**Kick-off: main battery for light turbine aircraft**

Operators need a main battery that starts the engine and feeds the emergency bus when the generator is lost. We'll build a vented nickel-cadmium battery in a metal case with a removable cover, 2,000 a year.

- **Electrical:** 22 to 25 V nominal, charged from a 28 V bus; 25 Ah at the one-hour rate. A start takes 500 A for 20 s; no conductor may warm by more than 40 K.
- **Power plug:** sockets for two 9.5 mm pins, 39 mm apart, negative on the left. A worm shaft between them pulls on a 2.5 mm cross pin. Centred on the front, 160 to 195 mm above the tray.
- **Warning plug:** three-contact bayonet, size 9, on the front. Contacts A and C must close between 65 and 80 °C.
- **Room:** tray bed 215 x 275 mm. The closed battery, with all that sticks out, within 275 wide, 305 long and 245 mm high. At most 27 kg.
- **Restraint:** two 8 mm rods at mid-length, 223.5 mm apart, clamp from above, 200 to 245 mm over the tray. The left one swings in from the rear, the right one from the front. No damage at 3 g upward; at 9 g, once, it may bend but must stay put.
- **Ventilation:** 5/8 inch hoses, one at the left front, the other at the left or right rear depending on the aircraft. Open bore 10 mm or more; up to 0.07 bar inside.
- **Environment:** -40 to +70 °C, vibration, caustic electrolyte. Screen cells and live metal from the case.
- **Service:** cover off by hand, without tools or loose parts, under 30 N at any handle. Cells replaceable singly; warning harness replaceable with the cells in place.

We have sheet-metal, press, machining, welding, casting, moulding and finishing capacity, in house or at regular suppliers, and buy standard electrical parts and hardware.

## Design

**Nineteen cells and a plug in the middle**

A nickel-cadmium cell gives 1.2 V. Twenty would give 24 V, but a 28 V bus then charges each at only 1.40 V. Nineteen get 1.47 V and give 22.8 V nominal, inside the band. I take a bought 25 Ah cell of 80 x 26.5 x 180 mm, with posts 48 mm apart and its own relief valve in the cap. With posts and cap it weighs 1.008 kg, so the set weighs 19.2 kg and leaves under 8 kg for everything else.

The power receptacle must sit at the centre of the front, and it reaches 26 mm behind the wall. I keep a bay 27 mm deep for it. Two plain columns of cells behind that bay, on the full 275 mm bed, have about 243 mm of length. That is nine rows, or 18 cells: one short. So I turn nine cells lengthwise. Eight stand crosswise on the left; on the right are four lengthwise at the rear, four in the middle, two crosswise in front, and one lengthwise in the corner beside the bay. All 19 then fit a can of 195 x 250 mm.

The chain starts at the left, negative pin, runs back through the left column and returns on the right to the positive pin.

**The can**

A drawn can would need a 215 mm deep draw. At 2,000 a year I prefer two L-shaped shells of 1 mm stainless 304, laser-cut, bent once each and welded at two corners, with a flat floor welded in. Three folded dividers tie the walls together against swelling cells. They end at 146 mm, 36 mm below the top of the cell cases, so their edges stay 44 mm below the links.

Caustic liquid conducts, so each pocket gets a folded polypropylene sleeve and a floor sheet, both 1 mm, cut on steel-rule dies. A channel of the same sheet lines the front wall at the receptacle and stands on both sides of its terminals. Cell sizes vary, so 0.5 mm shims take up each row. They stand 5.5 mm above the cell cases, and a mechanic can pull them to free a cell.

**Carrying 500 A**

The links are copper, 19 x 2.5 mm, nickel-plated. On a straight link the least section is beside the 6.6 mm screw hole: 12.4 x 2.5 = 31 mm². If all the current passed there, 16 A/mm² would heat the copper by 1.3 K/s, or 26 K in 20 s. At 1.5 mm thick the same sum gives 72 K, above the limit. On the bowed links the slots lie askew and leave as little as 28.4 mm², which gives 31 K.

Twenty links make 40 joints, each with an M6 screw engaged by 8 mm and a conical washer that keeps up the pressure in vibration. Links that span shims or dividers have slotted holes. The plain cell link, 16,000 a year, is stamped; the others are laser-cut.

The receptacle is glass-filled melamine, chosen against tracking and caustic mist, moulded round two silver-plated copper contacts and a stainless bush. The bush holds the cross pin for the plug upright, with 4.75 mm of resin in front of the pin's ends. Four screws hold the receptacle to a 4 mm tapped pad on a 2 mm plate. An oval EPDM ring behind its flange is squeezed from 4.9 to 4 mm, or 18%.

Two bought thermostats, closing at 71 °C, sit on links, where heat arrives through the posts. They are wired in parallel, so either one warns. The warning connector is 31.5 mm long, more than the bay's depth, so the bay wall has a slot in which it tilts and rises.

**Holding down the cover and the cells**

The rods could pull on lugs on the can, but then the latches alone would hold the cells. At 9 g the cells push up with 19.2 x 9.81 x 9 = 1,700 N, far beyond hand latches. So the rods pull on a bar across the cover, and the cover holds the cells.

Each rod carries 24.5 x 9.81 x 9 / 2 = 1,080 N. It acts 14.25 mm outside the flat of the cover, on a bar 22.2 x 3 mm: about 460 MPa. Annealed 304 would yield, so the bar is cold-rolled 301.

Screws round the cover would need a tool and could drop onto live links. I use four over-centre latches. A rigid latch would lose its pull as the rubber sets, so each has two springs of 15.6 N/mm, compressed by 4.2 mm: 131 N a latch. One millimetre of set still leaves 100 N. The lever rests 15 degrees past dead centre. At 8,000 a year, most latch pressings suit progressive dies; the spring case is wrapped on a multi-slide.

Under the cover, a moulded EPDM mat has 38 feet, one on each post's screw. At an estimated 10 N/mm and 1.2 mm of squeeze they take 456 N of the latches' 524 N. That leaves under 0.1 N per millimetre of rim, too little to squeeze a solid gasket. The gasket is therefore a lip that the rim bends by 1 mm. EPDM suits both caustic and cold.

The cover is a drawn pan of 1.2 mm 304. Three 16 mm vent tubes serve both hose layouts, and a rubber plug shuts the spare one.

**Order of assembly**

The plate and pad go on the front shell. The dividers are slotted together, the shells close round them, and they are spot-welded from the open ends. Floor, vent tubes and finished latches follow. Then come the warning connector, sleeves, floor sheets, shims and cells, with the last cell of each row pressed in. The receptacle, links and screws go in next, the harness is tied down and the spare tube plugged. The cover, with bar, strikes, gasket and mat already on it, goes on last.

**Check against the brief**

- Voltage: met, 22.8 V (22 to 25). Capacity: the cell's rating, to be tested.
- Start: up to 31 K calculated with copper's resistance at 20 °C, but about 39 K from +70 °C, where copper resists more, and still more as it warms; both without contact resistance. That is too near 40 K: the bowed links' slots must follow the arc; then to be tested.
- Power plug: met; pins 39 mm apart, centred 177.5 mm up (160 to 195), negative on the left.
- Warning: closes at 71 °C, across A and C, inside 65 to 80 °C; not shown until the thermostats are specified to -6/+9 K.
- Room: met. The can is 195 x 250 mm (bed 215 x 275); overall it is 248.5 wide over the bar (limit 275), 275 long over the warning connector (305) and 222 mm high (245).
- Mass: met, 24.5 kg of 27.
- Rods: met; the 9.5 mm slots open to the correct sides, and the bar's top is at 222 mm (200 to 245).
- 3 g upward: to be tested. A cell pushes with 30 N against at most 24 N from its feet, so it lifts; I estimate 1.3 mm at most.
- 9 g: to be tested. By calculation the bar holds at the cover's edge, with 460 MPa against 760 MPa yield if ordered half-hard; the narrow metal beside its slots is not worked out, and must be, for 3 g too. I expect the cover's skirt to begin to yield at about 700 N a rod. It may bend, and should not fold; the load at which it would fold still has to be calculated. There is no metal stop: the load passes through 3 mm of gasket.
- Ventilation: 13 mm bore against 10 mm, met at both tubes in use. At 0.07 bar the cover is lifted by 341 N against 505 N/mm of springs and feet, so it rises 0.7 mm if it stays flat, within the lip's 1 mm. Its bowing between latches must be worked out. Tightness is to be tested.
- Temperature, vibration: to be tested.
- Caustic: not met yet. The warning connector and its nut are nickel-plated aluminium, which it eats where the plating is scratched; both must become stainless.
- Screening: not met yet. Sleeves stand between cells and steel, but their seams are open and liquid can creep through. They are also notched round three divider flanges: shims cover two, but at the left wall the fifth cell from the front touches bare steel. Before release that cell needs a narrow 0.5 mm shim on this side, with the row's long shim moved forward to the other four, and each flange must always keep one shim over it. Against creep at the seams, the can's inside needs an insulating, caustic-proof coat. Insulation resistance is to be tested.
- Service: no tools and no loose parts. A lever needs about 5 N to free and an estimated 10 N to shut; to be tested. The slot lets the harness out with the cells in place, and the shims let single cells out.

design.py (build123d, millimetres) builds the pieces and their assembly, and ends with product, the parts list, where each made piece names the folder of its shop programs. Its other words: bodies: what moves as one, the first standing still; joins: how the copies of a body hold; joints: a tree, each at 0 in the pose drawn; after: joints that move first; holds_by: the pair that keeps a setting, or hand, or load; flexible: thin and springy; stops: copies that meet at the end of a range; followers: pushed along until they touch; springs: their two ends; cables: drawn only; order: each copy with the way it comes from, and how far; show: about six seconds of the product at work; comes_out: pulls right out; pushed: stays until it is moved on; in_place: wound, tied or threaded where it sits; yearly: how many are made in a year; spec: the ratings, loads, sizes and flows of such a product. Part 1 of 2:

FILE: design.py
"""Vented nickel-cadmium aircraft battery, 24 V 25 Ah: 19 cells in a stainless can with a latched cover."""
import math

from build123d import *


# Can
CAN_W, CAN_L = 195, 250
WALL = 1
IN_X, IN_Y = CAN_W / 2 - WALL, CAN_L / 2 - WALL
DIVIDER_H, FLANGE, TAB_H, TABS_Z, SLOT_PLAY = 145, 12, 20, (25, 130), 0.2  # the dividers end far below all live metal
VENT_D, VENT_BORE, VENT_L, VENT_CHAMFER = 16, 13, 25.5, 0.5  # each takes a 5/8 inch hose
VENT_Z, VENT_REAR_Y, VENT_PLAY = 195.5, 100, 0.1
BUNG_D, BUNG_L, BUNG_T = 13.5, 10, 1  # shuts the rear tube that takes no hose
VENT_FRONT_Y = -97
PLATE_W, PLATE_H, PLATE_R, PLATE_T, PLATE_DROP, PLATE_ROUND = 171, 62, 9.5, 2, 2.5, 1
PAD_W, PAD_H, PAD_R, PAD_T = 113.5, 54, 4, 4

# Cover
COVER_W, COVER_L, COVER_H, COVER_T, COVER_TOP = 201, 256, 11.5, 1.2, 219
COVER_R = 3
BAR_W, BAR_T, BAR_L, BAR_CROWN, ROD_PITCH, ROD_SLOT = 22.2, 3, 243.5, 2.5, 223.5, 9.5
GASKET_T, GASKET_W, GASKET_H, GASKET_LAND, GASKET_PLAY = 4, 8, 9, 2.5, 0.3
GASKET_HOLLOW = 1  # the rim bends the gasket's lip this far, until it lies on the pan
CAN_H = COVER_TOP - COVER_T - GASKET_T + GASKET_HOLLOW
SPACER_T, FOOT_D, FOOT_CORE, FOOT_DEEP, FOOT_SQUEEZE = 1.5, 14, 8, 16, 1.2  # 10 N/mm a foot
STRIKE_T, STRIKE_W, STRIKE_HEAD_L, STRIKE_HEAD_W = 1.5, 12.7, 25.4, 8.5  # the head is as thin as the hook
HOOK_R, HOOK_ANGLE, HOOK_LIP = 2.3, 135, 1.5

SOCKET_Z, DRAFT = 177.5, 1
SOCKET_W, SOCKET_H, SOCKET_R, SOCKET_T = 108.5, 43.5, 11, 6
RECESS_R, RECESS_DEEP, WELL_DEEP, RIDGE_Y = 14.8, 15, 17, -8.7
PIN_D, PIN_PITCH, PIN_TIP, PIN_NOSE, COLLAR_D, COLLAR_T, NECK_L = 9.5, 39, 5.3, 4, 14, 2.2, 2
BOSS_W, BOSS_H, BOSS_R, BOSS_L = 73, 35.4, 12, 13.5
BLOCK_W, BLOCK_H, BLOCK_L, BLOCK_TOP, BLOCK_HOLE = 15, 25, 17.5, 12.5, 11
RIB_W, RIB_H, RIB_L, SEAT_T, SEAT_TOP = 17, 20, 33, 3, 10.5
BUSH_D, BUSH_BORE, BUSH_L, BUSH_DEEP = 12.5, 9, 15, 12
BUSH_GROOVE, BUSH_GROOVE_W, BUSH_GROOVE_Z, LOCK_PIN_D, LOCK_HOLE, LOCK_PIN_L, LOCK_PIN_Z = 11.3, 2, -11, 2.5, 2.48, 16, -6  # the pin's ends key the bush in the resin
OPENING_GAP, RING_GAP, RING_W, RING_H, RING_ROOM = 0.5, 0.7, 1.9, 4.9, 3  # outward from the boss
SCREW_D, SCREW_PITCH, SCREW_L, SCREW_HEAD, SCREW_SINK = 4.17, 0.794, 9.5, 8.4, 1  # 8-32 x 3/8 inch
SCREW_X, SCREW_Y, SCREW_HOLE, SINK_D, SINK_ANGLE = 87, 20, 4.6, 10.5, 82

# Sensor connector, MS27468 jam-nut bayonet receptacle, shell size 9
PLUG_X, PLUG_Z, PLUG_D, PLUG_L = -63.5, 103, 14.5, 22
PLUG_THREAD, PLUG_PITCH, PLUG_THREAD_L, PLUG_FLAT, NUT_AF, NUT_T = 17.5, 1.058, 6.5, 8, 22.2, 2.5  # 11/16-24
PLUG_FLANGE, PLUG_TAIL_D, PLUG_TAIL, PLUG_CUP, PLUG_CIRCLE, ACCESS_W = 27, 11, 7.5, 2, 3, 32  # 31.5 long in all
THERMO_D, THERMO_H, THERMO_OFF, THERMO_SNOUT, STUD_D, STUD_L, WIRE_D, WIRE_GAP = 14, 10, 7.5, 10, 3, 7.5, 1.3, 0.3

# Cells, liners and links
CELL_L, CELL_T, CELL_H, LID_T, CAP_D, CAP_H, CAP_VENT = 80, 26.5, 180, 4, 20, 26, 7
POST_PITCH, POST_D, POST_H, POST_NUT = 48, 12, 8, 18
LINER, LINER_H, LINER_LOW, LINER_GAP, LINER_FOLD, BAY_LINER_X = 1, 211, 184, 0.5, 2, 45
SHIM_T, SHIM_H = 0.5, 185.5  # leaves are added or left out until each row is tight; they stand above the lids, for a grip
LINK_W, LINK_T, LINK_HOLE, LINK_SLOT, LINK_BEND, WEB_Z = 19, 2.5, 6.6, 2.5, 2, 5.5
BOLT_D, BOLT_L, BOLT_DEEP, BUTTON_H, HEX_H, WASHER_D, WASHER_T = 6, 12, 10, 3.3, 4, 14, 1.5
CELL_Z = WALL + LINER
LINK_Z = CELL_Z + CELL_H + POST_H
LINED = WALL / 2 + LINER  # from a divider's middle to the face of its liner
LEFT_X = -IN_X + LINER + CELL_L / 2
DIVIDER_X = LEFT_X + CELL_L / 2 + SHIM_T + LINED
RIGHT_X = [DIVIDER_X + LINED + CELL_T * (i + 0.5) for i in range(4)]
FRONT_X = DIVIDER_X + LINED + CELL_L / 2
CORNER_X = FRONT_X + (CELL_L + CELL_T) / 2
REAR_Y = IN_Y - LINER - 2 * SHIM_T - CELL_L / 2
CROSS_Y = REAR_Y - CELL_L / 2 - LINED
MIDDLE_Y = CROSS_Y - LINED - CELL_L / 2
CORNER_Y = MIDDLE_Y - CELL_L
FRONT_Y = [MIDDLE_Y - CELL_L / 2 - 2 * SHIM_T - CELL_T * (i + 0.5) for i in range(2)]
LEFT_Y = [FRONT_Y[1] + CELL_T * i for i in range(5)] + [CROSS_Y + LINED + CELL_T * (i + 0.5) for i in range(3)]
BAY_X, BAY_Y = FRONT_X + CELL_L / 2 - LINED, FRONT_Y[1] - CELL_T / 2 - LINED
BLOCK_Y = -CAN_L / 2 - PLATE_T - PAD_T + BOSS_L + BLOCK_HOLE

# The cells in series, from the negative pin on: x, y and the way from the negative post to the positive one
CELLS = ([(LEFT_X, y, 0 if i % 2 else 180) for i, y in enumerate(LEFT_Y)]
         + [(x, REAR_Y, way) for x, way in zip(RIGHT_X, (270, 90, 90, 270))]
         + [(x, MIDDLE_Y, way) for x, way in zip(RIGHT_X[::-1], (270, 90, 270, 270))]
         + [(FRONT_X, FRONT_Y[0], 0), (CORNER_X, CORNER_Y, 270), (FRONT_X, FRONT_Y[1], 180)])
POSTS = [Vector(x, y, LINK_Z) + Vector(end * POST_PITCH / 2, 0).rotate(Axis.Z, way) for x, y, way in CELLS for end in (-1, 1)]
POLES = [Vector(-PIN_PITCH / 2, BLOCK_Y, LINK_Z), *POSTS, Vector(PIN_PITCH / 2, BLOCK_Y, LINK_Z)]
SPANS = list(zip(POLES[::2], POLES[1::2]))  # the two ends of each link
LINKS = {"Cell link": [1, 2, 3, 6, 7, 9, 11, 13], "Sensor link": [4, 14], "Edge link": [10, 15],
         "Bridge link": [0, 5, 17], "Long link": [8, 12], "Curved link": [16, 19], "Corner link": [18]}
LINK_PITCH = {"Bridge link": 29.5, "Long link": 34, "Curved link": 30, "Corner link": 37.5}  # slotted: they span shims and dividers
LINK_BOW = {"Curved link": -2.5, "Corner link": 4}  # round the vent caps
HEX_SPANS = [0, 4, 14, 19]  # the links that a shop may take off
TIED_SPANS = [1, 9]

# Latch: x outward from the can's wall, z up from the lever's pivot
LATCH_Y, LATCH_Z, PIVOT_X, EAR_R = 69.5, 187.5, 7, 3.6
CRANK_X, CRANK_Z = 5.2, -7  # the lever pin, 15 degrees past dead centre
DRAW_X, DRAW_Z, DRAW_W, DRAW_DEEP, DRAW_EYE, DRAW_T = 6.8, 19.5, 18, 7.2, 3.8, 1.5  # the cross pin and the drawbar, whose eyes pass through the spring case
BASE_W, BASE_T, BASE_TOP, BASE_END, BASE_CORNER = 26, 1.2, 4.5, -22, 0.6
LEVER_W, LEVER_T, LEVER_X, LEVER_TOP, LEVER_END, LEVER_R = 28.8, 1.2, 11.3, 4, -38, 3
LEVER_WEB, LEVER_SKIRT, WINDOW_W, WINDOW_END, LEVER_OPEN = -4.3, -22.3, 21.5, -17.7, 95
CASE_W, CASE_DEEP, CASE_T, CASE_TOP, CASE_END, CASE_SWING = 21, 10, 0.8, 11.5, -13.7, 118
CASE_TAB, CASE_LIP_Z, CASE_SEAM = 14.6, -1, 0.3
RIVET_D, RIVET_HEAD, RIVET_HEAD_T, RIVET_PLAY = 3, 4.2, 0.9, 0.1
PIVOT_D, PIVOT_HOLE, PIVOT_HEAD, TENON_D, UPSET_D, UPSET_T = 3.45, 3.6, 4.8, 2.5, 3.8, 0.8
SPRING_D, SPRING_WIRE, SPRING_COILS, SPRING_FREE, SPRING_Y, TAKE_UP, OVER_CENTRE = 6, 1.1, 7, 17.1, 3.1, 1.8, 0.25  # 131 N a latch
BRACE_X = CRANK_X - RIVET_D / 2
SPRING_Z = CRANK_Z + RIVET_D / 2 + TAKE_UP + DRAW_T
SPRING_L = CASE_TOP - CASE_T - SPRING_Z
LATCHES = [Location((side * CAN_W / 2, y, LATCH_Z), (0, 0, 90 - 90 * side)) for side in (1, -1) for y in (-LATCH_Y, LATCH_Y)]

UP = (Align.CENTER, Align.CENTER, Align.MIN)
DOWN = (Align.CENTER, Align.CENTER, Align.MAX)


def folded(points, t, r=None):
    """Section of a sheet t thick along its middle line, bent to the inside radius r (t, if left out)."""
    points = [Vector(p) for p in points]
    left = [Vector(a.Y - b.Y, b.X - a.X).normalized() for a, b in zip(points, points[1:])]
    legs = list(zip(left[:1] + left, left + left[-1:]))
    skins = {s: [p + (m + n) * (s * t / 2 / (1 + m.dot(n))) for p, (m, n) in zip(points, legs)] for s in (-1, 1)}
    with BuildSketch() as section:
        Polygon(*skins[-1], *skins[1][::-1], align=None)
        for s, skin in skins.items():
            for corner, (m, n) in zip(skin[1:-1], legs[1:-1]):
                fillet(section.vertices().sort_by_distance(corner)[0], (r or t) + (t if s * m.cross(n).Z < 0 else 0))
    return section.sketch


def oval(gap, mode=Mode.ADD):
    """The outline of the receptacle's boss, gap larger all round."""
    RectangleRounded(BOSS_W + 2 * gap, BOSS_H + 2 * gap, BOSS_R + gap, mode=mode)


def shell(vents):
    """An end wall and a side wall of the can, with a hole for each vent tube."""
    x, y = IN_X + WALL / 2, IN_Y + WALL / 2
    with BuildPart() as part:
        extrude(folded([(-CAN_W / 2, -y), (x, -y), (x, IN_Y)], WALL), CAN_H, dir=(0, 0, 1))
        with BuildSketch(Plane.YZ.offset(IN_X)):
            with Locations(*[(at, VENT_Z) for at in vents]):
                Circle((VENT_D + VENT_PLAY) / 2)
        extrude(amount=WALL, mode=Mode.SUBTRACT)
    return part.part


def make_front_shell():
    with BuildPart() as part:
        add(shell([VENT_REAR_Y]))
        with BuildSketch(Plane.XZ.offset(IN_Y)):
            with Locations((PLUG_X, PLUG_Z)):
                Circle(PLUG_THREAD / 2 + 0.15)
            with Locations((PLUG_X, PLUG_Z + PLUG_FLAT + 0.15)):  # a flat keeps the connector from turning
                Rectangle(PLUG_THREAD, PLUG_THREAD, align=(Align.CENTER, Align.MIN), mode=Mode.SUBTRACT)
            with Locations((0, SOCKET_Z)):
                oval(OPENING_GAP)
        extrude(amount=WALL, mode=Mode.SUBTRACT)
    return part.part


def make_rear_shell():
    return shell([-VENT_REAR_Y, -VENT_FRONT_Y])


def make_can_floor():
    with BuildPart() as part:
        with BuildSketch():
            RectangleRounded(2 * IN_X, 2 * IN_Y, WALL)
        extrude(amount=WALL)
    return part.part


def make_long_divider():  # two tabs place it in the bay wall, and are welded from the bay
    with BuildPart() as part:
        extrude(folded([(0, BAY_Y + WALL / 2), (0, IN_Y - WALL / 2), (FLANGE, IN_Y - WALL / 2)], WALL), DIVIDER_H, dir=(0, 0, 1))
        with Locations(*[(0, BAY_Y, z) for z in TABS_Z]):
            Box(WALL, WALL, TAB_H)
        with Locations((0, CROSS_Y, DIVIDER_H / 2)):
            Box(WALL, WALL + SLOT_PLAY, DIVIDER_H, align=UP, mode=Mode.SUBTRACT)
    return part.part


def make_cross_divider():
    x = IN_X - WALL / 2
    with BuildPart() as part:
        extrude(folded([(-x, -FLANGE), (-x, 0), (x, 0), (x, -FLANGE)], WALL), DIVIDER_H, dir=(0, 0, 1))
        with Locations((DIVIDER_X, 0, DIVIDER_H / 2)):
            Box(WALL + SLOT_PLAY, WALL, DIVIDER_H, align=DOWN, mode=Mode.SUBTRACT)
    return part.part


def make_bay_wall():
    x, y = -IN_X + WALL / 2, -IN_Y + WALL / 2 - BAY_Y
    with BuildPart() as part:
        extrude(folded([(x, -FLANGE), (x, 0), (BAY_X, 0), (BAY_X, y), (BAY_X - FLANGE, y)], WALL), DIVIDER_H, dir=(0, 0, 1))
        with BuildSketch(Plane.XZ):
            with Locations((PLUG_X, DIVIDER_H)):  # with the cells in place, the connector tilts tail up out of its hole and rises in this slot
                SlotCenterToCenter(2 * (WALL + DIVIDER_H - PLUG_Z), ACCESS_W, rotation=90)
            with Locations(*[(DIVIDER_X, z) for z in TABS_Z]):
                Rectangle(WALL + SLOT_PLAY, TAB_H + SLOT_PLAY)
        extrude(amount=WALL, both=True, mode=Mode.SUBTRACT)
    return part.part


def make_front_plate():
    with BuildPart() as part:
        with BuildSketch():
            with Locations((0, -PLATE_DROP)):
                RectangleRounded(PLATE_W, PLATE_H, PLATE_R)
        extrude(amount=PLATE_T)
        fillet(part.faces().sort_by(Axis.Z)[-1].edges(), PLATE_ROUND)
        with BuildSketch():
            oval(OPENING_GAP)
            with GridLocations(SCREW_X, SCREW_Y, 2, 2):  # room for the screws' tips
                Circle(SCREW_HOLE / 2)
        extrude(amount=PLATE_T, mode=Mode.SUBTRACT)
    return part.part


def make_receptacle_pad():
    with BuildPart() as part:
        with BuildSketch():
            RectangleRounded(PAD_W, PAD_H, PAD_R)
            oval(RING_ROOM, Mode.SUBTRACT)
            with GridLocations(SCREW_X, SCREW_Y, 2, 2):
                Circle(SCREW_D / 2, mode=Mode.SUBTRACT)
        extrude(amount=PAD_T)
    return part.part


def make_vent_tube():
    with BuildPart() as part:
        with BuildSketch():
            Circle(VENT_D / 2)
            Circle(VENT_BORE / 2, mode=Mode.SUBTRACT)
        extrude(amount=WALL + VENT_L)
        chamfer(part.edges().group_by(Axis.Z)[-1], VENT_CHAMFER)
    return part.part


def make_vent_plug():  # z = 0 is the tube's mouth
    with BuildPart() as part:
        Cylinder(BUNG_D / 2, BUNG_L, align=DOWN)
        chamfer(part.edges().group_by(Axis.Z)[0], 2 * VENT_CHAMFER)
        Cylinder(VENT_D / 2, BUNG_T, align=UP)
    return part.part


def pan(inset, deep):
    """The cover's outer form, inset smaller all round, hanging from z = -inset to -deep."""
    with BuildPart() as part:
        with Locations((0, 0, -inset)):
            Box(COVER_W - 2 * inset, COVER_L - 2 * inset, deep - inset, align=DOWN)
        fillet(part.edges().filter_by(lambda edge: edge.center().Z > 0.1 - deep), COVER_R - inset)
    return part.part


def make_cover():
    with BuildPart() as part:
        add(pan(0, COVER_H))
        add(pan(COVER_T, COVER_H), mode=Mode.SUBTRACT)
    return part.part


def make_hold_down_bar():
    x, y = BAR_L / 2, BAR_W / 2
    with BuildPart() as part:
        with BuildSketch():
            with BuildLine():
                for s in (1, -1):
                    Line((-s * x, s * y), (s * x, s * y))
                    ThreePointArc((s * x, y), (s * (x + BAR_CROWN), 0), (s * x, -y))
            make_face()
            with Locations((ROD_PITCH / 2, -y), (-ROD_PITCH / 2, y)):
                SlotCenterToCenter(BAR_W, ROD_SLOT, rotation=90, mode=Mode.SUBTRACT)
        extrude(amount=BAR_T)
    return part.part


def make_strike():
    t, top = STRIKE_T, COVER_TOP - LATCH_Z
    leg, root = DRAW_X - HOOK_R - t / 2, DRAW_X - 2 * HOOK_R - t - t / 3  # the head stands back from the bend
    reach = (HOOK_R + t / 2) * math.tan(math.radians(HOOK_ANGLE / 2))
    knee = Vector(leg, DRAW_Z - RIVET_D / 2 + HOOK_R - reach)
    lip = knee + Vector(0, -reach - HOOK_LIP).rotate(Axis.Z, HOOK_ANGLE)
    with BuildPart() as part:
        with BuildSketch(Plane.XZ):
            add(folded([(root, top + t / 2), (leg, top + t / 2), knee, lip], t, HOOK_R))
        extrude(amount=STRIKE_W / 2, both=True)
        with BuildSketch(Plane.XY.offset(top)):
            with Locations((root - STRIKE_HEAD_W / 2, 0)):
                RectangleRounded(STRIKE_HEAD_W, STRIKE_HEAD_L, t / 2)
        extrude(amount=t)
    return part.part


def make_cover_gasket():  # bonded by its land alone, so that its lip follows the rim; its skirt centres the cover on the can
    wide, long = CAN_W - 2 * GASKET_W, CAN_L - 2 * GASKET_W
    with BuildPart() as part:
        with Locations((0, 0, -GASKET_HOLLOW)):
            add(pan(COVER_T, COVER_T + GASKET_H - GASKET_HOLLOW))
        with BuildSketch(Plane.XY.offset(-COVER_T)):
            RectangleRounded(wide + 2 * GASKET_LAND, long + 2 * GASKET_LAND, COVER_R + GASKET_LAND)
        extrude(amount=-GASKET_HOLLOW)
        with BuildSketch(Plane.XY.offset(-COVER_T - GASKET_T)):
            RectangleRounded(CAN_W + 2 * GASKET_PLAY, CAN_L + 2 * GASKET_PLAY, 0.5)
        extrude(amount=-GASKET_H, taper=-3 * DRAFT, mode=Mode.SUBTRACT)
        with BuildSketch():
            RectangleRounded(wide, long, COVER_R)
        extrude(amount=-GASKET_H, mode=Mode.SUBTRACT)
    return part.part


def make_spacer():  # lines the cover, and holds every cell down by a foot on each post's screw; turned round, it stands on the caps and won't latch
    under = COVER_TOP - COVER_T - SPACER_T - LINK_Z - LINK_T - WASHER_T  # the room above the washers
    with BuildPart() as part:
        with BuildSketch():
            RectangleRounded(CAN_W - 2 * (GASKET_W + LINER_GAP), CAN_L - 2 * (GASKET_W + LINER_GAP), COVER_R)
        extrude(amount=SPACER_T)
        for hexagon, head in ((True, HEX_H), (False, BUTTON_H)):
            with BuildSketch():
                with Locations(*[(at.X, at.Y) for n, at in enumerate(POSTS, 1) if (n // 2 in HEX_SPANS) == hexagon]):
                    Circle(FOOT_D / 2)
            extrude(amount=head - under - FOOT_SQUEEZE, taper=3 * DRAFT)
        with Locations(*[(at.X, at.Y, SPACER_T) for at in POSTS]):
            Hole(FOOT_CORE / 2, FOOT_DEEP)
    return part.part


def make_latch_base():  # the open lever stops on the tips of its ears
    t, y, lean = BASE_T, (BASE_W - BASE_T) / 2, math.radians(LEVER_OPEN - 90)
    low, high = ((PIVOT_X - (LEVER_WEB + z * math.sin(lean)) / math.cos(lean), z) for z in (LEVER_WEB, BASE_TOP))
    with BuildPart() as part:
        with BuildSketch(Plane.XY.offset(BASE_END)):
            add(folded([(low[0], -y), (t / 2, -y), (t / 2, y), (low[0], y)], t))
        extrude(amount=BASE_TOP - BASE_END)
        with BuildSketch(Plane.XZ) as side:  # low flanges brace the ears and stop the shut lever at its pin
            Polygon((0, BASE_END), (BRACE_X, BASE_END), (BRACE_X, LEVER_WEB), low, high, (0, BASE_TOP), align=None)
            for corner, r in ((low, -LEVER_WEB), (high, BASE_CORNER), ((BRACE_X, LEVER_WEB), BASE_CORNER)):
                fillet(side.vertices().sort_by_distance(corner)[0], r)
            with Locations((PIVOT_X, 0)):
                Circle((TENON_D + RIVET_PLAY) / 2, mode=Mode.SUBTRACT)
        extrude(amount=BASE_W, both=True, mode=Mode.INTERSECT)
    return part.part


def make_latch_lever():
    t, y, x = LEVER_T, (LEVER_W - LEVER_T) / 2, LEVER_X - LEVER_T / 2
    root = LEVER_X - 2.5 * t  # the cheeks' edge beside the bends
    with BuildPart() as part:
        with BuildSketch(Plane.XY.offset(LEVER_SKIRT)):
            add(folded([(root, -y), (x, -y), (x, y), (root, y)], t))
        extrude(amount=LEVER_WEB - LEVER_SKIRT)
        with BuildSketch(Plane.XZ.offset(y), Plane.XZ.offset(-y)) as cheek:
            Polygon((BASE_T, LEVER_SKIRT), (root, LEVER_SKIRT), (root, -EAR_R), (PIVOT_X + EAR_R, -EAR_R),
                    (PIVOT_X + EAR_R, LEVER_TOP), (BASE_T, LEVER_TOP), align=None)
            fillet(cheek.vertices().group_by(Axis.X)[0], LEVER_R)
            fillet(cheek.vertices().group_by(Axis.X)[-1].sort_by(Axis.Y)[0], 1.5 * t)
            fillet(cheek.vertices().group_by(Axis.X)[-1].sort_by(Axis.Y)[-1], t)
            with Locations((PIVOT_X, 0)):
                Circle(PIVOT_HOLE / 2, mode=Mode.SUBTRACT)
            with Locations((CRANK_X, CRANK_Z)):
                Circle((RIVET_D + RIVET_PLAY) / 2, mode=Mode.SUBTRACT)
        extrude(amount=t / 2, both=True)
        with BuildSketch(Plane.YZ.offset(x)) as grip:
            with Locations((0, LEVER_END)):
                Rectangle(LEVER_W, LEVER_SKIRT - 1.5 * t - LEVER_END, align=(Align.CENTER, Align.MIN))
                fillet(grip.vertices().group_by(Axis.Y)[0], LEVER_R)
                fillet(grip.vertices().group_by(Axis.Y)[-1], t / 2)
                Rectangle(LEVER_W - 5 * t, LEVER_SKIRT - LEVER_END, align=(Align.CENTER, Align.MIN))
        extrude(amount=t / 2, both=True)
        with BuildSketch(Plane.YZ.offset(x)):
            with Locations((0, WINDOW_END)):
                RectangleRounded(WINDOW_W, -WINDOW_END, t / 2, align=(Align.CENTER, Align.MIN))
        extrude(amount=t / 2, both=True, mode=Mode.SUBTRACT)
    return part.part

def make_spring_case():
    t, y = CASE_T, (CASE_W - CASE_T) / 2
    back, front = DRAW_X - (CASE_DEEP - t) / 2, DRAW_X + (CASE_DEEP - t) / 2
    with BuildPart() as part:
        with BuildSketch(Plane.XY.offset(CASE_END)):
            add(folded([(back, -CASE_SEAM / 2), (back, -y), (front, -y), (front, y), (back, y), (back, CASE_SEAM / 2)], t))
        extrude(amount=CASE_TOP - CASE_END)
        with Locations((back + 2 * t, 0, CASE_LIP_Z)):  # the back closes only round the springs
            Box(CASE_DEEP, CASE_W, -CASE_END, align=(Align.MAX, Align.CENTER, Align.MAX), mode=Mode.SUBTRACT)
        with BuildSketch(Plane.XZ.offset(y), Plane.XZ.offset(-y)) as eye:
            with Locations((back - t / 2, CASE_END)):
                Rectangle(CASE_DEEP / 2, CASE_LIP_Z - 1.5 * t - CASE_END, align=Align.MIN)
            fillet(eye.vertices().group_by(Axis.X)[0], 1.5 * t)
        extrude(amount=t / 2, both=True)
        with Locations((front, 0, CASE_TOP)):  # reliefs beside the roof's bend
            Box(3 * t, CASE_W, 2.5 * t, align=DOWN, mode=Mode.SUBTRACT)
        with BuildSketch(Plane.XZ):  # the roof, on which the springs bear; its free end is welded in with the back's seam
            add(folded([(front, CASE_TOP - 3 * t), (front, CASE_TOP - t / 2), (back + t / 2 + CASE_SEAM, CASE_TOP - t / 2)], t))
        extrude(amount=CASE_TAB / 2, both=True)
        with Locations(Location((CRANK_X, 0, CRANK_Z), (90, 0, 0))):
            Cylinder(RIVET_D / 2 + RIVET_PLAY, CASE_W, mode=Mode.SUBTRACT)
    return part.part


def make_drawbar():
    y, z, r = (DRAW_W - DRAW_T) / 2, SPRING_Z - DRAW_T / 2, DRAW_DEEP / 2
    with BuildPart() as part:
        with BuildSketch(Plane.YZ.offset(DRAW_X)):
            add(folded([(-y, DRAW_Z), (-y, z), (y, z), (y, DRAW_Z)], DRAW_T))
        extrude(amount=r, both=True)
        with BuildSketch(*[Plane.XZ.offset(s * y).shift_origin((DRAW_X, -s * y, DRAW_Z)) for s in (-1, 1)]):  # the legs widen to their eyes
            Polygon((-r, CASE_TOP - DRAW_Z), (r, CASE_TOP - DRAW_Z), (DRAW_EYE, 0), (-DRAW_EYE, 0), align=None)
            with BuildLine():
                CenterArc((0, 0), DRAW_EYE, 0, 180)
                Line((-DRAW_EYE, 0), (DRAW_EYE, 0))
            make_face()
        extrude(amount=DRAW_T / 2, both=True)
        with Locations(Location((DRAW_X, 0, DRAW_Z), (90, 0, 0))):
            Cylinder((RIVET_D + RIVET_PLAY) / 2, DRAW_W, mode=Mode.SUBTRACT)
    return part.part


def rivet(steps):
    """A rivet under its head's seat at z = 0: the head, then each (diameter, length) downward."""
    z = RIVET_HEAD_T
    with BuildPart() as part:
        for d, length in steps:
            with Locations((0, 0, z)):
                Cylinder(d / 2, length, align=DOWN)
            z -= length
    return part.part


def make_pivot_rivet():  # the lever turns on its shoulder
    return rivet([(PIVOT_HEAD, RIVET_HEAD_T), (PIVOT_D, (LEVER_W - BASE_W) / 2 + RIVET_PLAY), (TENON_D, BASE_T), (UPSET_D, UPSET_T)])


def make_lever_pin():
    return rivet([(RIVET_HEAD, RIVET_HEAD_T), (RIVET_D, LEVER_W), (RIVET_HEAD, RIVET_HEAD_T)])


def make_cross_pin():
    return rivet([(RIVET_HEAD, RIVET_HEAD_T), (RIVET_D, DRAW_W), (RIVET_HEAD, RIVET_HEAD_T)])


def make_latch_spring():
    with BuildPart() as part:
        Cylinder(SPRING_D / 2, SPRING_L, align=UP)
        Cylinder(SPRING_D / 2 - SPRING_WIRE, SPRING_L, align=UP, mode=Mode.SUBTRACT)
    return part.part


def contact_blank():
    """A power pin with its terminal block, before that is tapped."""
    with BuildPart() as part:
        with BuildSketch(Plane.XZ) as pin:
            with Locations((0, -BOSS_L)):
                Rectangle(PIN_D / 2, BOSS_L + PIN_TIP, align=Align.MIN)
            fillet(pin.vertices().group_by(Axis.Y)[-1].sort_by(Axis.X)[-1], PIN_NOSE)
            with Locations((0, NECK_L - BOSS_L)):
                Rectangle(COLLAR_D / 2, COLLAR_T, align=Align.MIN)
        revolve(axis=Axis.Z)
        with Locations((0, BLOCK_TOP - BLOCK_H / 2, -BOSS_L)):
            Box(BLOCK_W, BLOCK_H, BLOCK_L, align=DOWN)
    return part.part


def make_power_contact():
    with BuildPart() as part:
        add(contact_blank())
        with Locations(Location((0, BLOCK_TOP, -BOSS_L - BLOCK_HOLE), (-90, 0, 0))):
            Cylinder(BOLT_D / 2, BOLT_DEEP, align=DOWN, mode=Mode.SUBTRACT)
    return part.part


def make_lock_bush():  # takes the worm shaft of the plug
    with BuildPart() as part:
        with BuildSketch(Plane.XZ):
            Polygon((BUSH_BORE / 2, 0), (BUSH_BORE / 2, -BUSH_DEEP), (0, -BUSH_DEEP), (0, -BUSH_L), (BUSH_D / 2, -BUSH_L), (BUSH_D / 2, 0), align=None)
            with Locations((BUSH_GROOVE / 2, BUSH_GROOVE_Z)):
                Rectangle(BUSH_D, BUSH_GROOVE_W, align=Align.MIN, mode=Mode.SUBTRACT)
        revolve(axis=Axis.Z)
        with Locations(Location((0, 0, LOCK_PIN_Z), (0, 90, 0))):
            Cylinder(LOCK_HOLE / 2, BUSH_D, mode=Mode.SUBTRACT)
    return part.part


def make_lock_pin():
    with BuildPart() as part:
        Cylinder(LOCK_PIN_D / 2, LOCK_PIN_L, align=UP)
        chamfer(part.edges().filter_by(GeomType.CIRCLE), LOCK_PIN_D / 10)
    return part.part


def receptacle_blank():
    """The receptacle's moulding with no room left for its inserts."""
    with BuildPart() as part:
        with BuildSketch():
            RectangleRounded(SOCKET_W, SOCKET_H, SOCKET_R)
        extrude(amount=SOCKET_T, taper=DRAFT)
        with BuildSketch():
            oval(0)
        extrude(amount=-BOSS_L, taper=DRAFT)
        with BuildSketch(Plane.XY.offset(-BOSS_L)):  # a rib parts the blocks and holds the bush
            RectangleRounded(RIB_W, RIB_H, 3)
        extrude(amount=BOSS_L - RIB_L, taper=DRAFT)
        with BuildSketch(Plane.XY.offset(-BOSS_L)):  # the blocks are sunk in a seat that takes the link screws' torque
            oval(-1)
            split(bisect_by=Plane.XZ.offset(-SEAT_TOP))
        extrude(amount=-SEAT_T, taper=DRAFT)
        with BuildSketch(Plane.XY.offset(SOCKET_T)):  # the ridge between the wells keys the plug
            with GridLocations(PIN_PITCH, 0, 2, 1):
                Circle(RECESS_R)
            with Locations((0, RIDGE_Y)):
                Rectangle(PIN_PITCH, RECESS_R - RIDGE_Y, align=(Align.CENTER, Align.MIN))
        extrude(amount=-RECESS_DEEP, taper=DRAFT, mode=Mode.SUBTRACT)
        with Locations(*[(s * PIN_PITCH / 2, 0, SOCKET_T - RECESS_DEEP) for s in (-1, 1)]):
            Cylinder(RECESS_R - RECESS_DEEP * math.tan(math.radians(DRAFT)) - 0.3, WELL_DEEP - RECESS_DEEP, align=DOWN, mode=Mode.SUBTRACT)
        with Locations((0, 0, SOCKET_T)), GridLocations(SCREW_X, SCREW_Y, 2, 2):
            CounterSinkHole(SCREW_HOLE / 2, SINK_D / 2, SOCKET_T, SINK_ANGLE)
    return part.part


CONTACTS = [Pos(s * PIN_PITCH / 2, 0, 0) for s in (-1, 1)]
BUSH = Location((0, 0, SOCKET_T - RECESS_DEEP), (0, 0, 90))  # its pin stands upright, in the thick resin between the wells
LOCK_PIN = BUSH * Location((-LOCK_PIN_L / 2, 0, LOCK_PIN_Z), (0, 90, 0))


def make_receptacle_body():
    with BuildPart() as part:
        add(receptacle_blank())
        with Locations(*CONTACTS):
            add(make_power_contact(), mode=Mode.SUBTRACT)
        with Locations(BUSH):
            add(make_lock_bush(), mode=Mode.SUBTRACT)
            Cylinder(BUSH_BORE / 2, BUSH_DEEP, align=DOWN, mode=Mode.SUBTRACT)
        with Locations(LOCK_PIN):
            Cylinder(LOCK_PIN_D / 2, LOCK_PIN_L, align=UP, mode=Mode.SUBTRACT)
    return part.part


def make_sealing_ring():
    with BuildPart() as part:
        with BuildSketch():
            oval(RING_GAP + RING_W)
            oval(RING_GAP, Mode.SUBTRACT)
        extrude(amount=RING_H / 2, both=True)
        fillet(part.faces().filter_by(Plane.XY).edges(), 0.6)
    return part.part


def make_receptacle_screw():  # with its captive countersunk washer; z = 0 is the flange's face
    slope = math.tan(math.radians(SINK_ANGLE / 2))
    neck, rim = -(SINK_D - SCREW_D) / 2 / slope, SINK_D / 2 - SCREW_SINK * slope
    with BuildPart() as part:
        with BuildSketch(Plane.XZ):
            Polygon((0, -SCREW_SINK), (0, -SCREW_SINK - SCREW_L), (SCREW_D / 2, -SCREW_SINK - SCREW_L), (SCREW_D / 2, neck), (rim, -SCREW_SINK), align=None)
        revolve(axis=Axis.Z)
        with BuildSketch(Plane.XY.offset(-SCREW_SINK)):
            Rectangle(0.75 * SCREW_HEAD, 1.1)
            Rectangle(1.1, 0.75 * SCREW_HEAD)
        extrude(amount=-2.4, mode=Mode.SUBTRACT)
    return part.part


def make_sensor_connector():  # z = 0 is the can's outer face
    with BuildPart() as part:
        with Locations((0, 0, -WALL)):
            Cylinder(PLUG_THREAD / 2, WALL + PLUG_THREAD_L, align=UP)
            with Locations((0, PLUG_FLAT)):
                Box(PLUG_THREAD, PLUG_THREAD, PLUG_L, align=(Align.CENTER, Align.MIN, Align.MIN), mode=Mode.SUBTRACT)
            Cylinder(PLUG_FLANGE / 2, 3, align=DOWN)
            Cylinder(PLUG_TAIL_D / 2, PLUG_TAIL - WALL, align=DOWN)
        Cylinder(PLUG_D / 2, PLUG_L, align=UP)
        with Locations((0, 0, PLUG_L - 4)), PolarLocations(PLUG_D / 2, 3, 30):  # bayonet pins
            Cylinder(1, 1.3, rotation=(0, 90, 0))
        with Locations((0, 0, PLUG_L)):
            Hole(PLUG_D / 2 - 0.8, 12)
        with Locations((0, 0, -PLUG_TAIL - PLUG_CUP)), PolarLocations(PLUG_CIRCLE, 3, 270):
            Cylinder(0.8, PLUG_CUP + PLUG_TAIL + PLUG_L - 8, align=UP)
    return part.part


def make_jam_nut():
    with BuildPart() as part:
        with BuildSketch():
            RegularPolygon(NUT_AF / 2, 6, major_radius=False)
        extrude(amount=NUT_T)
        Cone(NUT_AF / 2 + 1.7 * NUT_T, NUT_AF / 2, NUT_T, align=UP, mode=Mode.INTERSECT)
        Cylinder(PLUG_THREAD / 2, NUT_T, align=UP, mode=Mode.SUBTRACT)
    return part.part


def make_thermostat():  # its two terminals point along +y
    with BuildPart() as part:
        Cylinder(THERMO_D / 2, THERMO_H, align=UP)
        fillet(part.edges().group_by(Axis.Z)[-1], 2)
        Cylinder(STUD_D / 2, STUD_L, align=DOWN)
        with Locations((0, THERMO_SNOUT / 2, THERMO_H / 2)):
            Box(5, THERMO_SNOUT, 6)
    return part.part


def make_cable_tie():  # round a link and the wires beside it
    wide, t = LINK_W + WIRE_D + 2 * WIRE_GAP, 1
    with BuildPart() as part:
        with BuildSketch(Plane.YZ):
            with Locations(((wide - LINK_W) / 2, LINK_T / 2)):
                RectangleRounded(wide + 2 * t, LINK_T + 2 * t, t)
                Rectangle(wide, LINK_T, mode=Mode.SUBTRACT)
        extrude(amount=1.25, both=True)
        with Locations((0, 2.5 - LINK_W / 2, LINK_T + t)):
            Box(4.7, 5, 2.6, align=UP)
    return part.part


def make_cell():
    with BuildPart() as part:
        with BuildSketch():
            RectangleRounded(CELL_L, CELL_T, 3)
        extrude(amount=CELL_H)
        with Locations((0, 0, CELL_H)):
            Cylinder(CAP_D / 2 + 2, LID_T, align=UP)
            with GridLocations(POST_PITCH / 2, 0, 3, 1):
                Cylinder(POST_D / 2, 2 * LID_T, mode=Mode.SUBTRACT)
        with Locations((0, 0, CELL_H - LID_T)), GridLocations(POST_PITCH, 0, 2, 1):
            Cylinder(POST_NUT / 2, LID_T, align=DOWN, mode=Mode.SUBTRACT)
    return part.part


def make_cell_post():  # z = 0 is its top; its nut and its foot grip the cell's lid
    with BuildPart() as part:
        Cylinder(POST_D / 2, POST_H + LID_T, align=DOWN)
        Cylinder(WASHER_D / 2, POST_H, align=DOWN)
        with Locations((0, 0, -POST_H), (0, 0, -POST_H - 2 * LID_T)):
            Cylinder(POST_NUT / 2, LID_T, align=UP)
        Cylinder(BOLT_D / 2, BOLT_DEEP, align=DOWN, mode=Mode.SUBTRACT)
    return part.part


def make_vent_cap():  # z = 0 is the cell's lid
    with BuildPart() as part:
        with BuildSketch(Plane.XY.offset(LID_T)):
            Circle(CAP_D / 2)
            with PolarLocations(CAP_D / 2 + 1.5, 8):
                Circle(3, mode=Mode.SUBTRACT)
        extrude(amount=CAP_H - LID_T)
        Cylinder(POST_D / 2, 2 * LID_T)
        with Locations((0, 0, CAP_H)):
            Hole(CAP_VENT / 2, 6)
    return part.part


# The middle line of each pocket's liner, from the corner where its two ends meet
LINER_X, LINER_Y, BESIDE = IN_X - LINER / 2, IN_Y - LINER / 2, (WALL + LINER) / 2
LEFT, RIGHT, AHEAD, BEHIND = DIVIDER_X - BESIDE, DIVIDER_X + BESIDE, CROSS_Y - BESIDE, CROSS_Y + BESIDE
POCKETS = {"Left rear": [(LEFT, BEHIND), (-LINER_X, BEHIND), (-LINER_X, LINER_Y), (LEFT, LINER_Y)],
           "Right rear": [(RIGHT, LINER_Y), (LINER_X, LINER_Y), (LINER_X, BEHIND), (RIGHT, BEHIND)],
           "Left front": [(-LINER_X, AHEAD), (-LINER_X, BAY_Y + BESIDE), (LEFT, BAY_Y + BESIDE), (LEFT, AHEAD)],
           "Right front": [(LINER_X, AHEAD), (LINER_X, -LINER_Y), (BAY_X + BESIDE, -LINER_Y), (BAY_X + BESIDE, BAY_Y + BESIDE),
                           (RIGHT, BAY_Y + BESIDE), (RIGHT, AHEAD)]}


def liner(*bands):
    """A folded liner from the floor up; each band is its middle line and the height that it reaches."""
    z = 0
    with BuildPart() as part:
        for points, top in bands:
            with BuildSketch(Plane.XY.offset(z)):
                add(folded(points, LINER))
            extrude(amount=top - z, dir=(0, 0, 1))
            z = top
    return part.part


def side_liner(pocket, walls, flange, vent=None):
    """A sleeve round a pocket: notched for a divider's flange, low under the links, and high along the can's walls."""
    seam, *corners = map(Vector, POCKETS[pocket])
    first, last = ((corner - seam).normalized() for corner in (corners[0], corners[-1]))
    rest = [*corners, seam + last * LINER_FOLD]
    with BuildPart() as part:
        add(liner(([seam + first * flange, *rest], DIVIDER_H + LINER), ([seam, *rest], LINER_LOW), (walls, LINER_H)))
        if vent:
            with Locations(Location((0, vent, VENT_Z - WALL), (0, 90, 0))):
                Cylinder(VENT_BORE / 2 + LINER_GAP, CAN_W, mode=Mode.SUBTRACT)
    return part.part


def make_left_rear_liner():
    return side_liner("Left rear", [(-LINER_X, BEHIND + LINER_FOLD), (-LINER_X, LINER_Y), (LEFT - LINER_FOLD, LINER_Y)], 0, VENT_REAR_Y)


def make_right_rear_liner():
    return side_liner("Right rear", [(LEFT - LINER_FOLD + LINER_GAP, LINER_Y), (LINER_X, LINER_Y), (LINER_X, BEHIND + LINER_FOLD)], FLANGE, VENT_REAR_Y)


def make_left_front_liner():
    return side_liner("Left front", [(-LINER_X, BEHIND + LINER_FOLD - LINER_GAP), (-LINER_X, BAY_Y + BESIDE + LINER_FOLD)], FLANGE, VENT_FRONT_Y)


def make_right_front_liner():
    return side_liner("Right front", [(LINER_X, BEHIND + LINER_FOLD - LINER_GAP), (LINER_X, -LINER_Y), (BAY_X + BESIDE + LINER_FOLD, -LINER_Y)], FLANGE)


def make_bay_liner():  # a channel round the receptacle's terminals
    x, y = BAY_LINER_X, BAY_Y - WALL / 2 - LINER_GAP
    with BuildPart() as part:
        add(liner(([(-x, y), (-x, -LINER_Y), (x, -LINER_Y), (x, y)], LINER_LOW), ([(LINER_FOLD - x, -LINER_Y), (x - LINER_FOLD, -LINER_Y)], LINER_H)))
        with BuildSketch(Plane.XZ.offset(IN_Y)):
            with Locations((0, SOCKET_Z - WALL)):
                oval(OPENING_GAP)
        extrude(amount=-LINER, mode=Mode.SUBTRACT)
    return part.part


def floor_liner(pocket):
    """It drops into its pocket inside the sleeve."""
    with BuildPart() as part:
        with BuildSketch() as outline:
            Polygon(*POCKETS[pocket], align=None)
            offset(amount=-LINER / 2 - SLOT_PLAY, kind=Kind.INTERSECTION, mode=Mode.REPLACE)
            fillet(outline.vertices(), 2)
        extrude(amount=LINER, dir=(0, 0, 1))
    return part.part


def make_left_rear_floor_liner():
    return floor_liner("Left rear")


def make_right_rear_floor_liner():
    return floor_liner("Right rear")


def make_left_front_floor_liner():
    return floor_liner("Left front")


def make_right_front_floor_liner():
    return floor_liner("Right front")


def shim(face):
    """A shim for a face of that width, lying flat."""
    with BuildPart() as part:
        with BuildSketch():
            with Locations((0, SHIM_H / 2)):
                RectangleRounded(face - 2, SHIM_H, 2)
        extrude(amount=SHIM_T)
    return part.part


def make_narrow_shim():
    return shim(CELL_T)


def make_wide_shim():
    return shim(CELL_L)


def make_long_shim():
    return shim(4 * CELL_T)


def link(name):
    half = LINK_PITCH.get(name, CELL_T) / 2
    with BuildPart() as part:
        with BuildSketch():
            if name in LINK_BOW:
                SlotArc(Edge.make_three_point_arc((-half, 0), (0, LINK_BOW[name]), (half, 0)), LINK_W)
            else:
                SlotCenterToCenter(2 * half, LINK_W)
            with GridLocations(2 * half, 0, 2, 1):
                if name in LINK_PITCH:
                    SlotCenterToCenter(LINK_SLOT, LINK_HOLE, mode=Mode.SUBTRACT)
                else:
                    Circle(LINK_HOLE / 2, mode=Mode.SUBTRACT)
        extrude(amount=LINK_T)
    return part.part


def make_cell_link():
    return link("Cell link")


def make_bridge_link():
    return link("Bridge link")


def make_long_link():
    return link("Long link")


def make_curved_link():
    return link("Curved link")


def make_corner_link():
    return link("Corner link")


def make_sensor_link():  # a lobe carries the thermostat
    with BuildPart() as part:
        add(link("Sensor link"))
        with BuildSketch():
            with Locations((0, THERMO_OFF)):
                Circle(THERMO_D / 2 - 1)
        extrude(amount=LINK_T)
        fillet(part.edges().filter_by(Axis.Z).filter_by(lambda edge: 1 < abs(edge.center().X) < THERMO_D / 2 and edge.center().Y > THERMO_OFF), 3)
        with Locations((0, THERMO_OFF)):
            Hole(STUD_D / 2 + 0.2)
    return part.part


def make_edge_link():  # its web, of the same section as a flat link, stands between two vent caps
    x, y = CELL_T / 2, POST_PITCH / 2
    with BuildPart() as part:
        with BuildSketch(Plane.YZ) as web:
            with Locations((0, WEB_Z)):
                Rectangle(POST_PITCH + LINK_W, LINK_W, align=(Align.CENTER, Align.MIN))
            fillet(web.vertices().group_by(Axis.Y)[-1], LINK_W / 2)
        extrude(amount=LINK_T / 2, both=True)
        for s in (-1, 1):
            with BuildSketch(Plane.XZ.offset(s * y)):
                add(folded([(s * x, LINK_T / 2), (0, LINK_T / 2), (0, WEB_Z)], LINK_T, LINK_BEND))
            extrude(amount=LINK_W / 2, both=True)
            with Locations((s * x, -s * y)):
                Cylinder(LINK_W / 2, LINK_T, align=UP)
                Cylinder(LINK_HOLE / 2, LINK_T, align=UP, mode=Mode.SUBTRACT)
    return part.part


def make_conical_washer():  # its cone is drawn pressed flat
    with BuildPart() as part:
        Cylinder(WASHER_D / 2, WASHER_T, align=UP)
        Hole(BOLT_D / 2 + 0.2)
    return part.part


def make_link_screw():  # button head with a pin in its socket
    with BuildPart() as part:
        Cylinder(5.25, BUTTON_H, align=UP)
        fillet(part.edges().group_by(Axis.Z)[-1], 2.6)
        Cylinder(BOLT_D / 2, BOLT_L, align=DOWN)
        with BuildSketch(Plane.XY.offset(BUTTON_H)):
            RegularPolygon(2, 6, major_radius=False)
            Circle(0.8, mode=Mode.SUBTRACT)
        extrude(amount=-2.1, mode=Mode.SUBTRACT)
    return part.part


def make_hex_screw():
    with BuildPart() as part:
        with BuildSketch():
            RegularPolygon(5, 6, major_radius=False)
        extrude(amount=HEX_H)
        Cylinder(BOLT_D / 2, BOLT_L, align=DOWN)
    return part.part


def make_lock_nut():
    with BuildPart() as part:
        with BuildSketch():
            RegularPolygon(2.75, 6, major_radius=False)
        extrude(amount=2.4)
        Cylinder(2.6, 4, align=UP)
        Hole(STUD_D / 2)
    return part.part


def on_span(i):
    """Midway between the two posts of link i, with x along it."""
    start, end = SPANS[i]
    return Location((start + end) / 2, (0, 0, math.degrees(math.atan2(end.Y - start.Y, end.X - start.X))))


def pack(pocket, x, y, turn, leaves):
    """The pocket and the place of each shim on the cell face at x, y, which looks that many degrees from +x."""
    return [(pocket, Location((x, y, CELL_Z), (0, 0, turn)) * Plane.YZ.offset(SHIM_T * n).location) for n in range(leaves)]


FRONT = Location((0, -CAN_L / 2, SOCKET_Z), (90, 0, 0))
SOCKET = FRONT * Pos(0, 0, PLATE_T + PAD_T)
PLUG = Location((PLUG_X, -CAN_L / 2, PLUG_Z), (90, 0, 0))

TOP = Pos(0, 0, COVER_TOP)
VENTS = [Location((side * IN_X, y, VENT_Z), (0, 90 * side, 0)) for side, y in ((1, VENT_REAR_Y), (-1, VENT_REAR_Y), (-1, VENT_FRONT_Y))]
STUDS = [on_span(i) * Pos(0, THERMO_OFF, 0) for i in LINKS["Sensor link"]]
THERMOSTATS = [at * Location((0, 0, LINK_T), (0, 0, turn)) for at, turn in zip(STUDS, (0, 180))]
SHIMS = {  # every row has its pack, across and along its cells
    "Wide shim": pack("Left front", LEFT_X, LEFT_Y[4] + CELL_T / 2, 90, 3) + pack("Left rear", LEFT_X, LEFT_Y[7] + CELL_T / 2, 90, 3)
    + pack("Left rear", LEFT_X + CELL_L / 2, LEFT_Y[6], 0, 1) + pack("Right rear", RIGHT_X[3] + CELL_T / 2, REAR_Y, 0, 3)
    + pack("Right front", RIGHT_X[3] + CELL_T / 2, MIDDLE_Y, 0, 3) + pack("Right front", CORNER_X + CELL_T / 2, CORNER_Y, 0, 2)
    + pack("Right front", FRONT_X, FRONT_Y[0] + CELL_T / 2, 90, 2),
    "Long shim": pack("Left front", LEFT_X + CELL_L / 2, LEFT_Y[2], 0, 1) + pack("Right rear", RIGHT_X[1] + CELL_T / 2, REAR_Y + CELL_L / 2, 90, 2),
    "Narrow shim": pack("Right front", CORNER_X, CORNER_Y - CELL_L / 2, 270, 4)}

if __name__ == "__main__":
    cell, post, cap, washer = make_cell(), make_cell_post(), make_vent_cap(), make_conical_washer()
    link_screw, hex_screw, wide_shim = make_link_screw(), make_hex_screw(), make_wide_shim()
    base, lever, case, drawbar, strike = make_latch_base(), make_latch_lever(), make_spring_case(), make_drawbar(), make_strike()
    assembly = Compound(children=[
        Location() * make_front_shell(),  # Front shell-1
        Rot(0, 0, 180) * make_rear_shell(),  # Rear shell-1
        Location() * make_can_floor(),  # Can floor-1
        Pos(DIVIDER_X, 0, WALL) * make_long_divider(),  # Long divider-1
        Pos(0, CROSS_Y, WALL) * make_cross_divider(),  # Cross divider-1
        Pos(0, BAY_Y, WALL) * make_bay_wall(),  # Bay wall-1
        FRONT * make_front_plate(),  # Front plate-1
        FRONT * Pos(0, 0, PLATE_T) * make_receptacle_pad(),  # Receptacle pad-1
        *[at * make_vent_tube() for at in VENTS],  # Vent tube
        VENTS[1] * Pos(0, 0, WALL + VENT_L) * make_vent_plug(),  # Vent plug-1
        TOP * make_cover(),  # Cover-1
        TOP * make_hold_down_bar(),  # Hold-down bar-1
        *[at * strike for at in LATCHES],  # Strike
        TOP * make_cover_gasket(),  # Cover gasket-1
        TOP * Pos(0, 0, -COVER_T - SPACER_T) * make_spacer(),  # Spacer-1
        *[at * base for at in LATCHES],  # Latch base
        *[at * lever for at in LATCHES],  # Latch lever
        *[at * case for at in LATCHES],  # Spring case
        *[at * drawbar for at in LATCHES],  # Drawbar
        *[at * Location((PIVOT_X, s * (LEVER_W / 2 + RIVET_PLAY), 0), (-90 * s, 0, 0)) * make_pivot_rivet() for at in LATCHES for s in (-1, 1)],  # Pivot rivet
        *[at * Location((CRANK_X, -LEVER_W / 2, CRANK_Z), (90, 0, 0)) * make_lever_pin() for at in LATCHES],  # Lever pin
        *[at * Location((DRAW_X, -DRAW_W / 2, DRAW_Z), (90, 0, 0)) * make_cross_pin() for at in LATCHES],  # Cross pin
        *[at * Pos(DRAW_X, s * SPRING_Y, SPRING_Z) * make_latch_spring() for at in LATCHES for s in (-1, 1)],  # Latch spring
        SOCKET * make_receptacle_body(),  # Receptacle body-1
        *[SOCKET * at * make_power_contact() for at in CONTACTS],  # Power contact
        SOCKET * BUSH * make_lock_bush(),  # Lock bush-1
        SOCKET * LOCK_PIN * make_lock_pin(),  # Lock pin-1
        SOCKET * Pos(0, 0, -PAD_T / 2) * make_sealing_ring(),  # Sealing ring-1
        *[SOCKET * Pos(0, 0, SOCKET_T) * at * make_receptacle_screw() for at in GridLocations(SCREW_X, SCREW_Y, 2, 2)],  # Receptacle screw
        PLUG * make_sensor_connector(),  # Sensor connector-1
        PLUG * make_jam_nut(),  # Jam nut-1
        *[at * make_thermostat() for at in THERMOSTATS],  # Thermostat
        *[at * Rot(180, 0, 0) * make_lock_nut() for at in STUDS],  # Lock nut
        *[on_span(i) * Rot(0, 0, turn) * make_cable_tie() for i, turn in zip(TIED_SPANS, (0, 180))],  # Cable tie
        Pos(0, 0, WALL) * make_left_rear_liner(),  # Left rear liner-1
        Pos(0, 0, WALL) * make_right_rear_liner(),  # Right rear liner-1
        Pos(0, 0, WALL) * make_left_front_liner(),  # Left front liner-1
        Pos(0, 0, WALL) * make_right_front_liner(),  # Right front liner-1
        Pos(0, 0, WALL) * make_left_rear_floor_liner(),  # Left rear floor liner-1
        Pos(0, 0, WALL) * make_right_rear_floor_liner(),  # Right rear floor liner-1
        Pos(0, 0, WALL) * make_left_front_floor_liner(),  # Left front floor liner-1
        Pos(0, 0, WALL) * make_right_front_floor_liner(),  # Right front floor liner-1
        Pos(0, 0, WALL) * make_bay_liner(),  # Bay liner-1
        *[at * wide_shim for _, at in SHIMS["Wide shim"]],  # Wide shim
        *[at * make_long_shim() for _, at in SHIMS["Long shim"]],  # Long shim
        *[at * make_narrow_shim() for _, at in SHIMS["Narrow shim"]],  # Narrow shim
        *[Location((x, y, CELL_Z), (0, 0, way)) * cell for x, y, way in CELLS],  # Cell
        *[Pos(at) * post for at in POSTS[::2]],  # Negative post
        *[Pos(at) * post for at in POSTS[1::2]],  # Positive post
        *[Pos(x, y, CELL_Z + CELL_H) * cap for x, y, _ in CELLS],  # Vent cap
        *[on_span(i) * make_cell_link() for i in LINKS["Cell link"]],  # Cell link
        *[on_span(i) * make_sensor_link() for i in LINKS["Sensor link"]],  # Sensor link
        *[on_span(i) * make_bridge_link() for i in LINKS["Bridge link"]],  # Bridge link
        *[Pos(on_span(i).position) * make_edge_link() for i in LINKS["Edge link"]],  # Edge link
        *[on_span(i) * make_long_link() for i in LINKS["Long link"]],  # Long link
        *[on_span(i) * make_curved_link() for i in LINKS["Curved link"]],  # Curved link
        *[on_span(i) * make_corner_link() for i in LINKS["Corner link"]],  # Corner link
        *[Pos(at) * Pos(0, 0, LINK_T) * washer for at in POLES],  # Conical washer
        *[Pos(at) * Pos(0, 0, LINK_T + WASHER_T) * link_screw for i, span in enumerate(SPANS) if i not in HEX_SPANS for at in span],  # Link screw
        *[Pos(at) * Pos(0, 0, LINK_T + WASHER_T) * hex_screw for i in HEX_SPANS for at in SPANS[i]],  # Hex screw
    ])


def copies(name, count):
    return [f"{name}-{n}" for n in range(1, count + 1)]


def made(names, material, finish, **more):
    return {name: {"folder": name.lower().replace(" ", "_").replace("-", "_"), "material": material, "finish": finish, **more} for name in names}


def thread(male, d, pitch, start, end):
    return {"male": male, "d": d, "pitch": pitch, "from": start, "to": end}


def point(place, x, y, z):
    return [round(v, 3) for v in (place * Pos(x, y, z)).position]


def way(place, x, y, z):
    return [round(v, 3) for v in (place * Pos(x, y, z)).position - place.position]


def wire(*points):
    """A harness wire through the points, heading along the mean of its two legs at each."""
    points = [Vector(p) for p in points]
    legs = [(b - a).normalized() for a, b in zip(points, points[1:])]
    ways = [(a + b).normalized() for a, b in zip(legs[:1] + legs, legs + legs[-1:])]
    return {"d": WIRE_D, "finish": "white plastic", "through": [["can", list(p), list(w)] for p, w in zip(points, ways)]}


def harness(s):
    """One pole of the sensor circuit: from contact A or C to the first thermostat, and on to the second."""
    cup = Vector(point(PLUG * Rot(0, 0, 90 + 60 * s), PLUG_CIRCLE, 0, -PLUG_TAIL - PLUG_CUP))
    first, second = (Vector(point(at, 0, THERMO_SNOUT, THERMO_H / 2 + s * WIRE_D / 2)) for at in THERMOSTATS)
    low, high = LINK_Z + (LINK_T + s * WIRE_D) / 2, first.Z
    beside = (LINK_W + WIRE_D) / 2 + WIRE_GAP
    x, y = POLES[2].X - beside, POLES[18].Y - beside
    return [wire(cup, cup + (0, 2, 0), cup + (0, 5, 6), (cup.X, cup.Y + 5, 150), (x, cup.Y + 5, low - 10), (x, BAY_Y, low), (x, LEFT_Y[0], low),
                 (x, LEFT_Y[2], low), (x, LEFT_Y[3], low), (x + 6, first.Y, high), (LEFT_X - 10, first.Y, high), first),
            wire(first, first + (-1.5, 1, 0), first + (0, 3.5, 0), (LEFT_X + 14, LEFT_Y[4], high), (LEFT_X + 20, CROSS_Y - 2, high), (DIVIDER_X, y, low),
                 (RIGHT_X[0], y, low), (RIGHT_X[1] - 4, y, low), (RIGHT_X[1], y, low), (second.X, CROSS_Y - 4, high), second)]
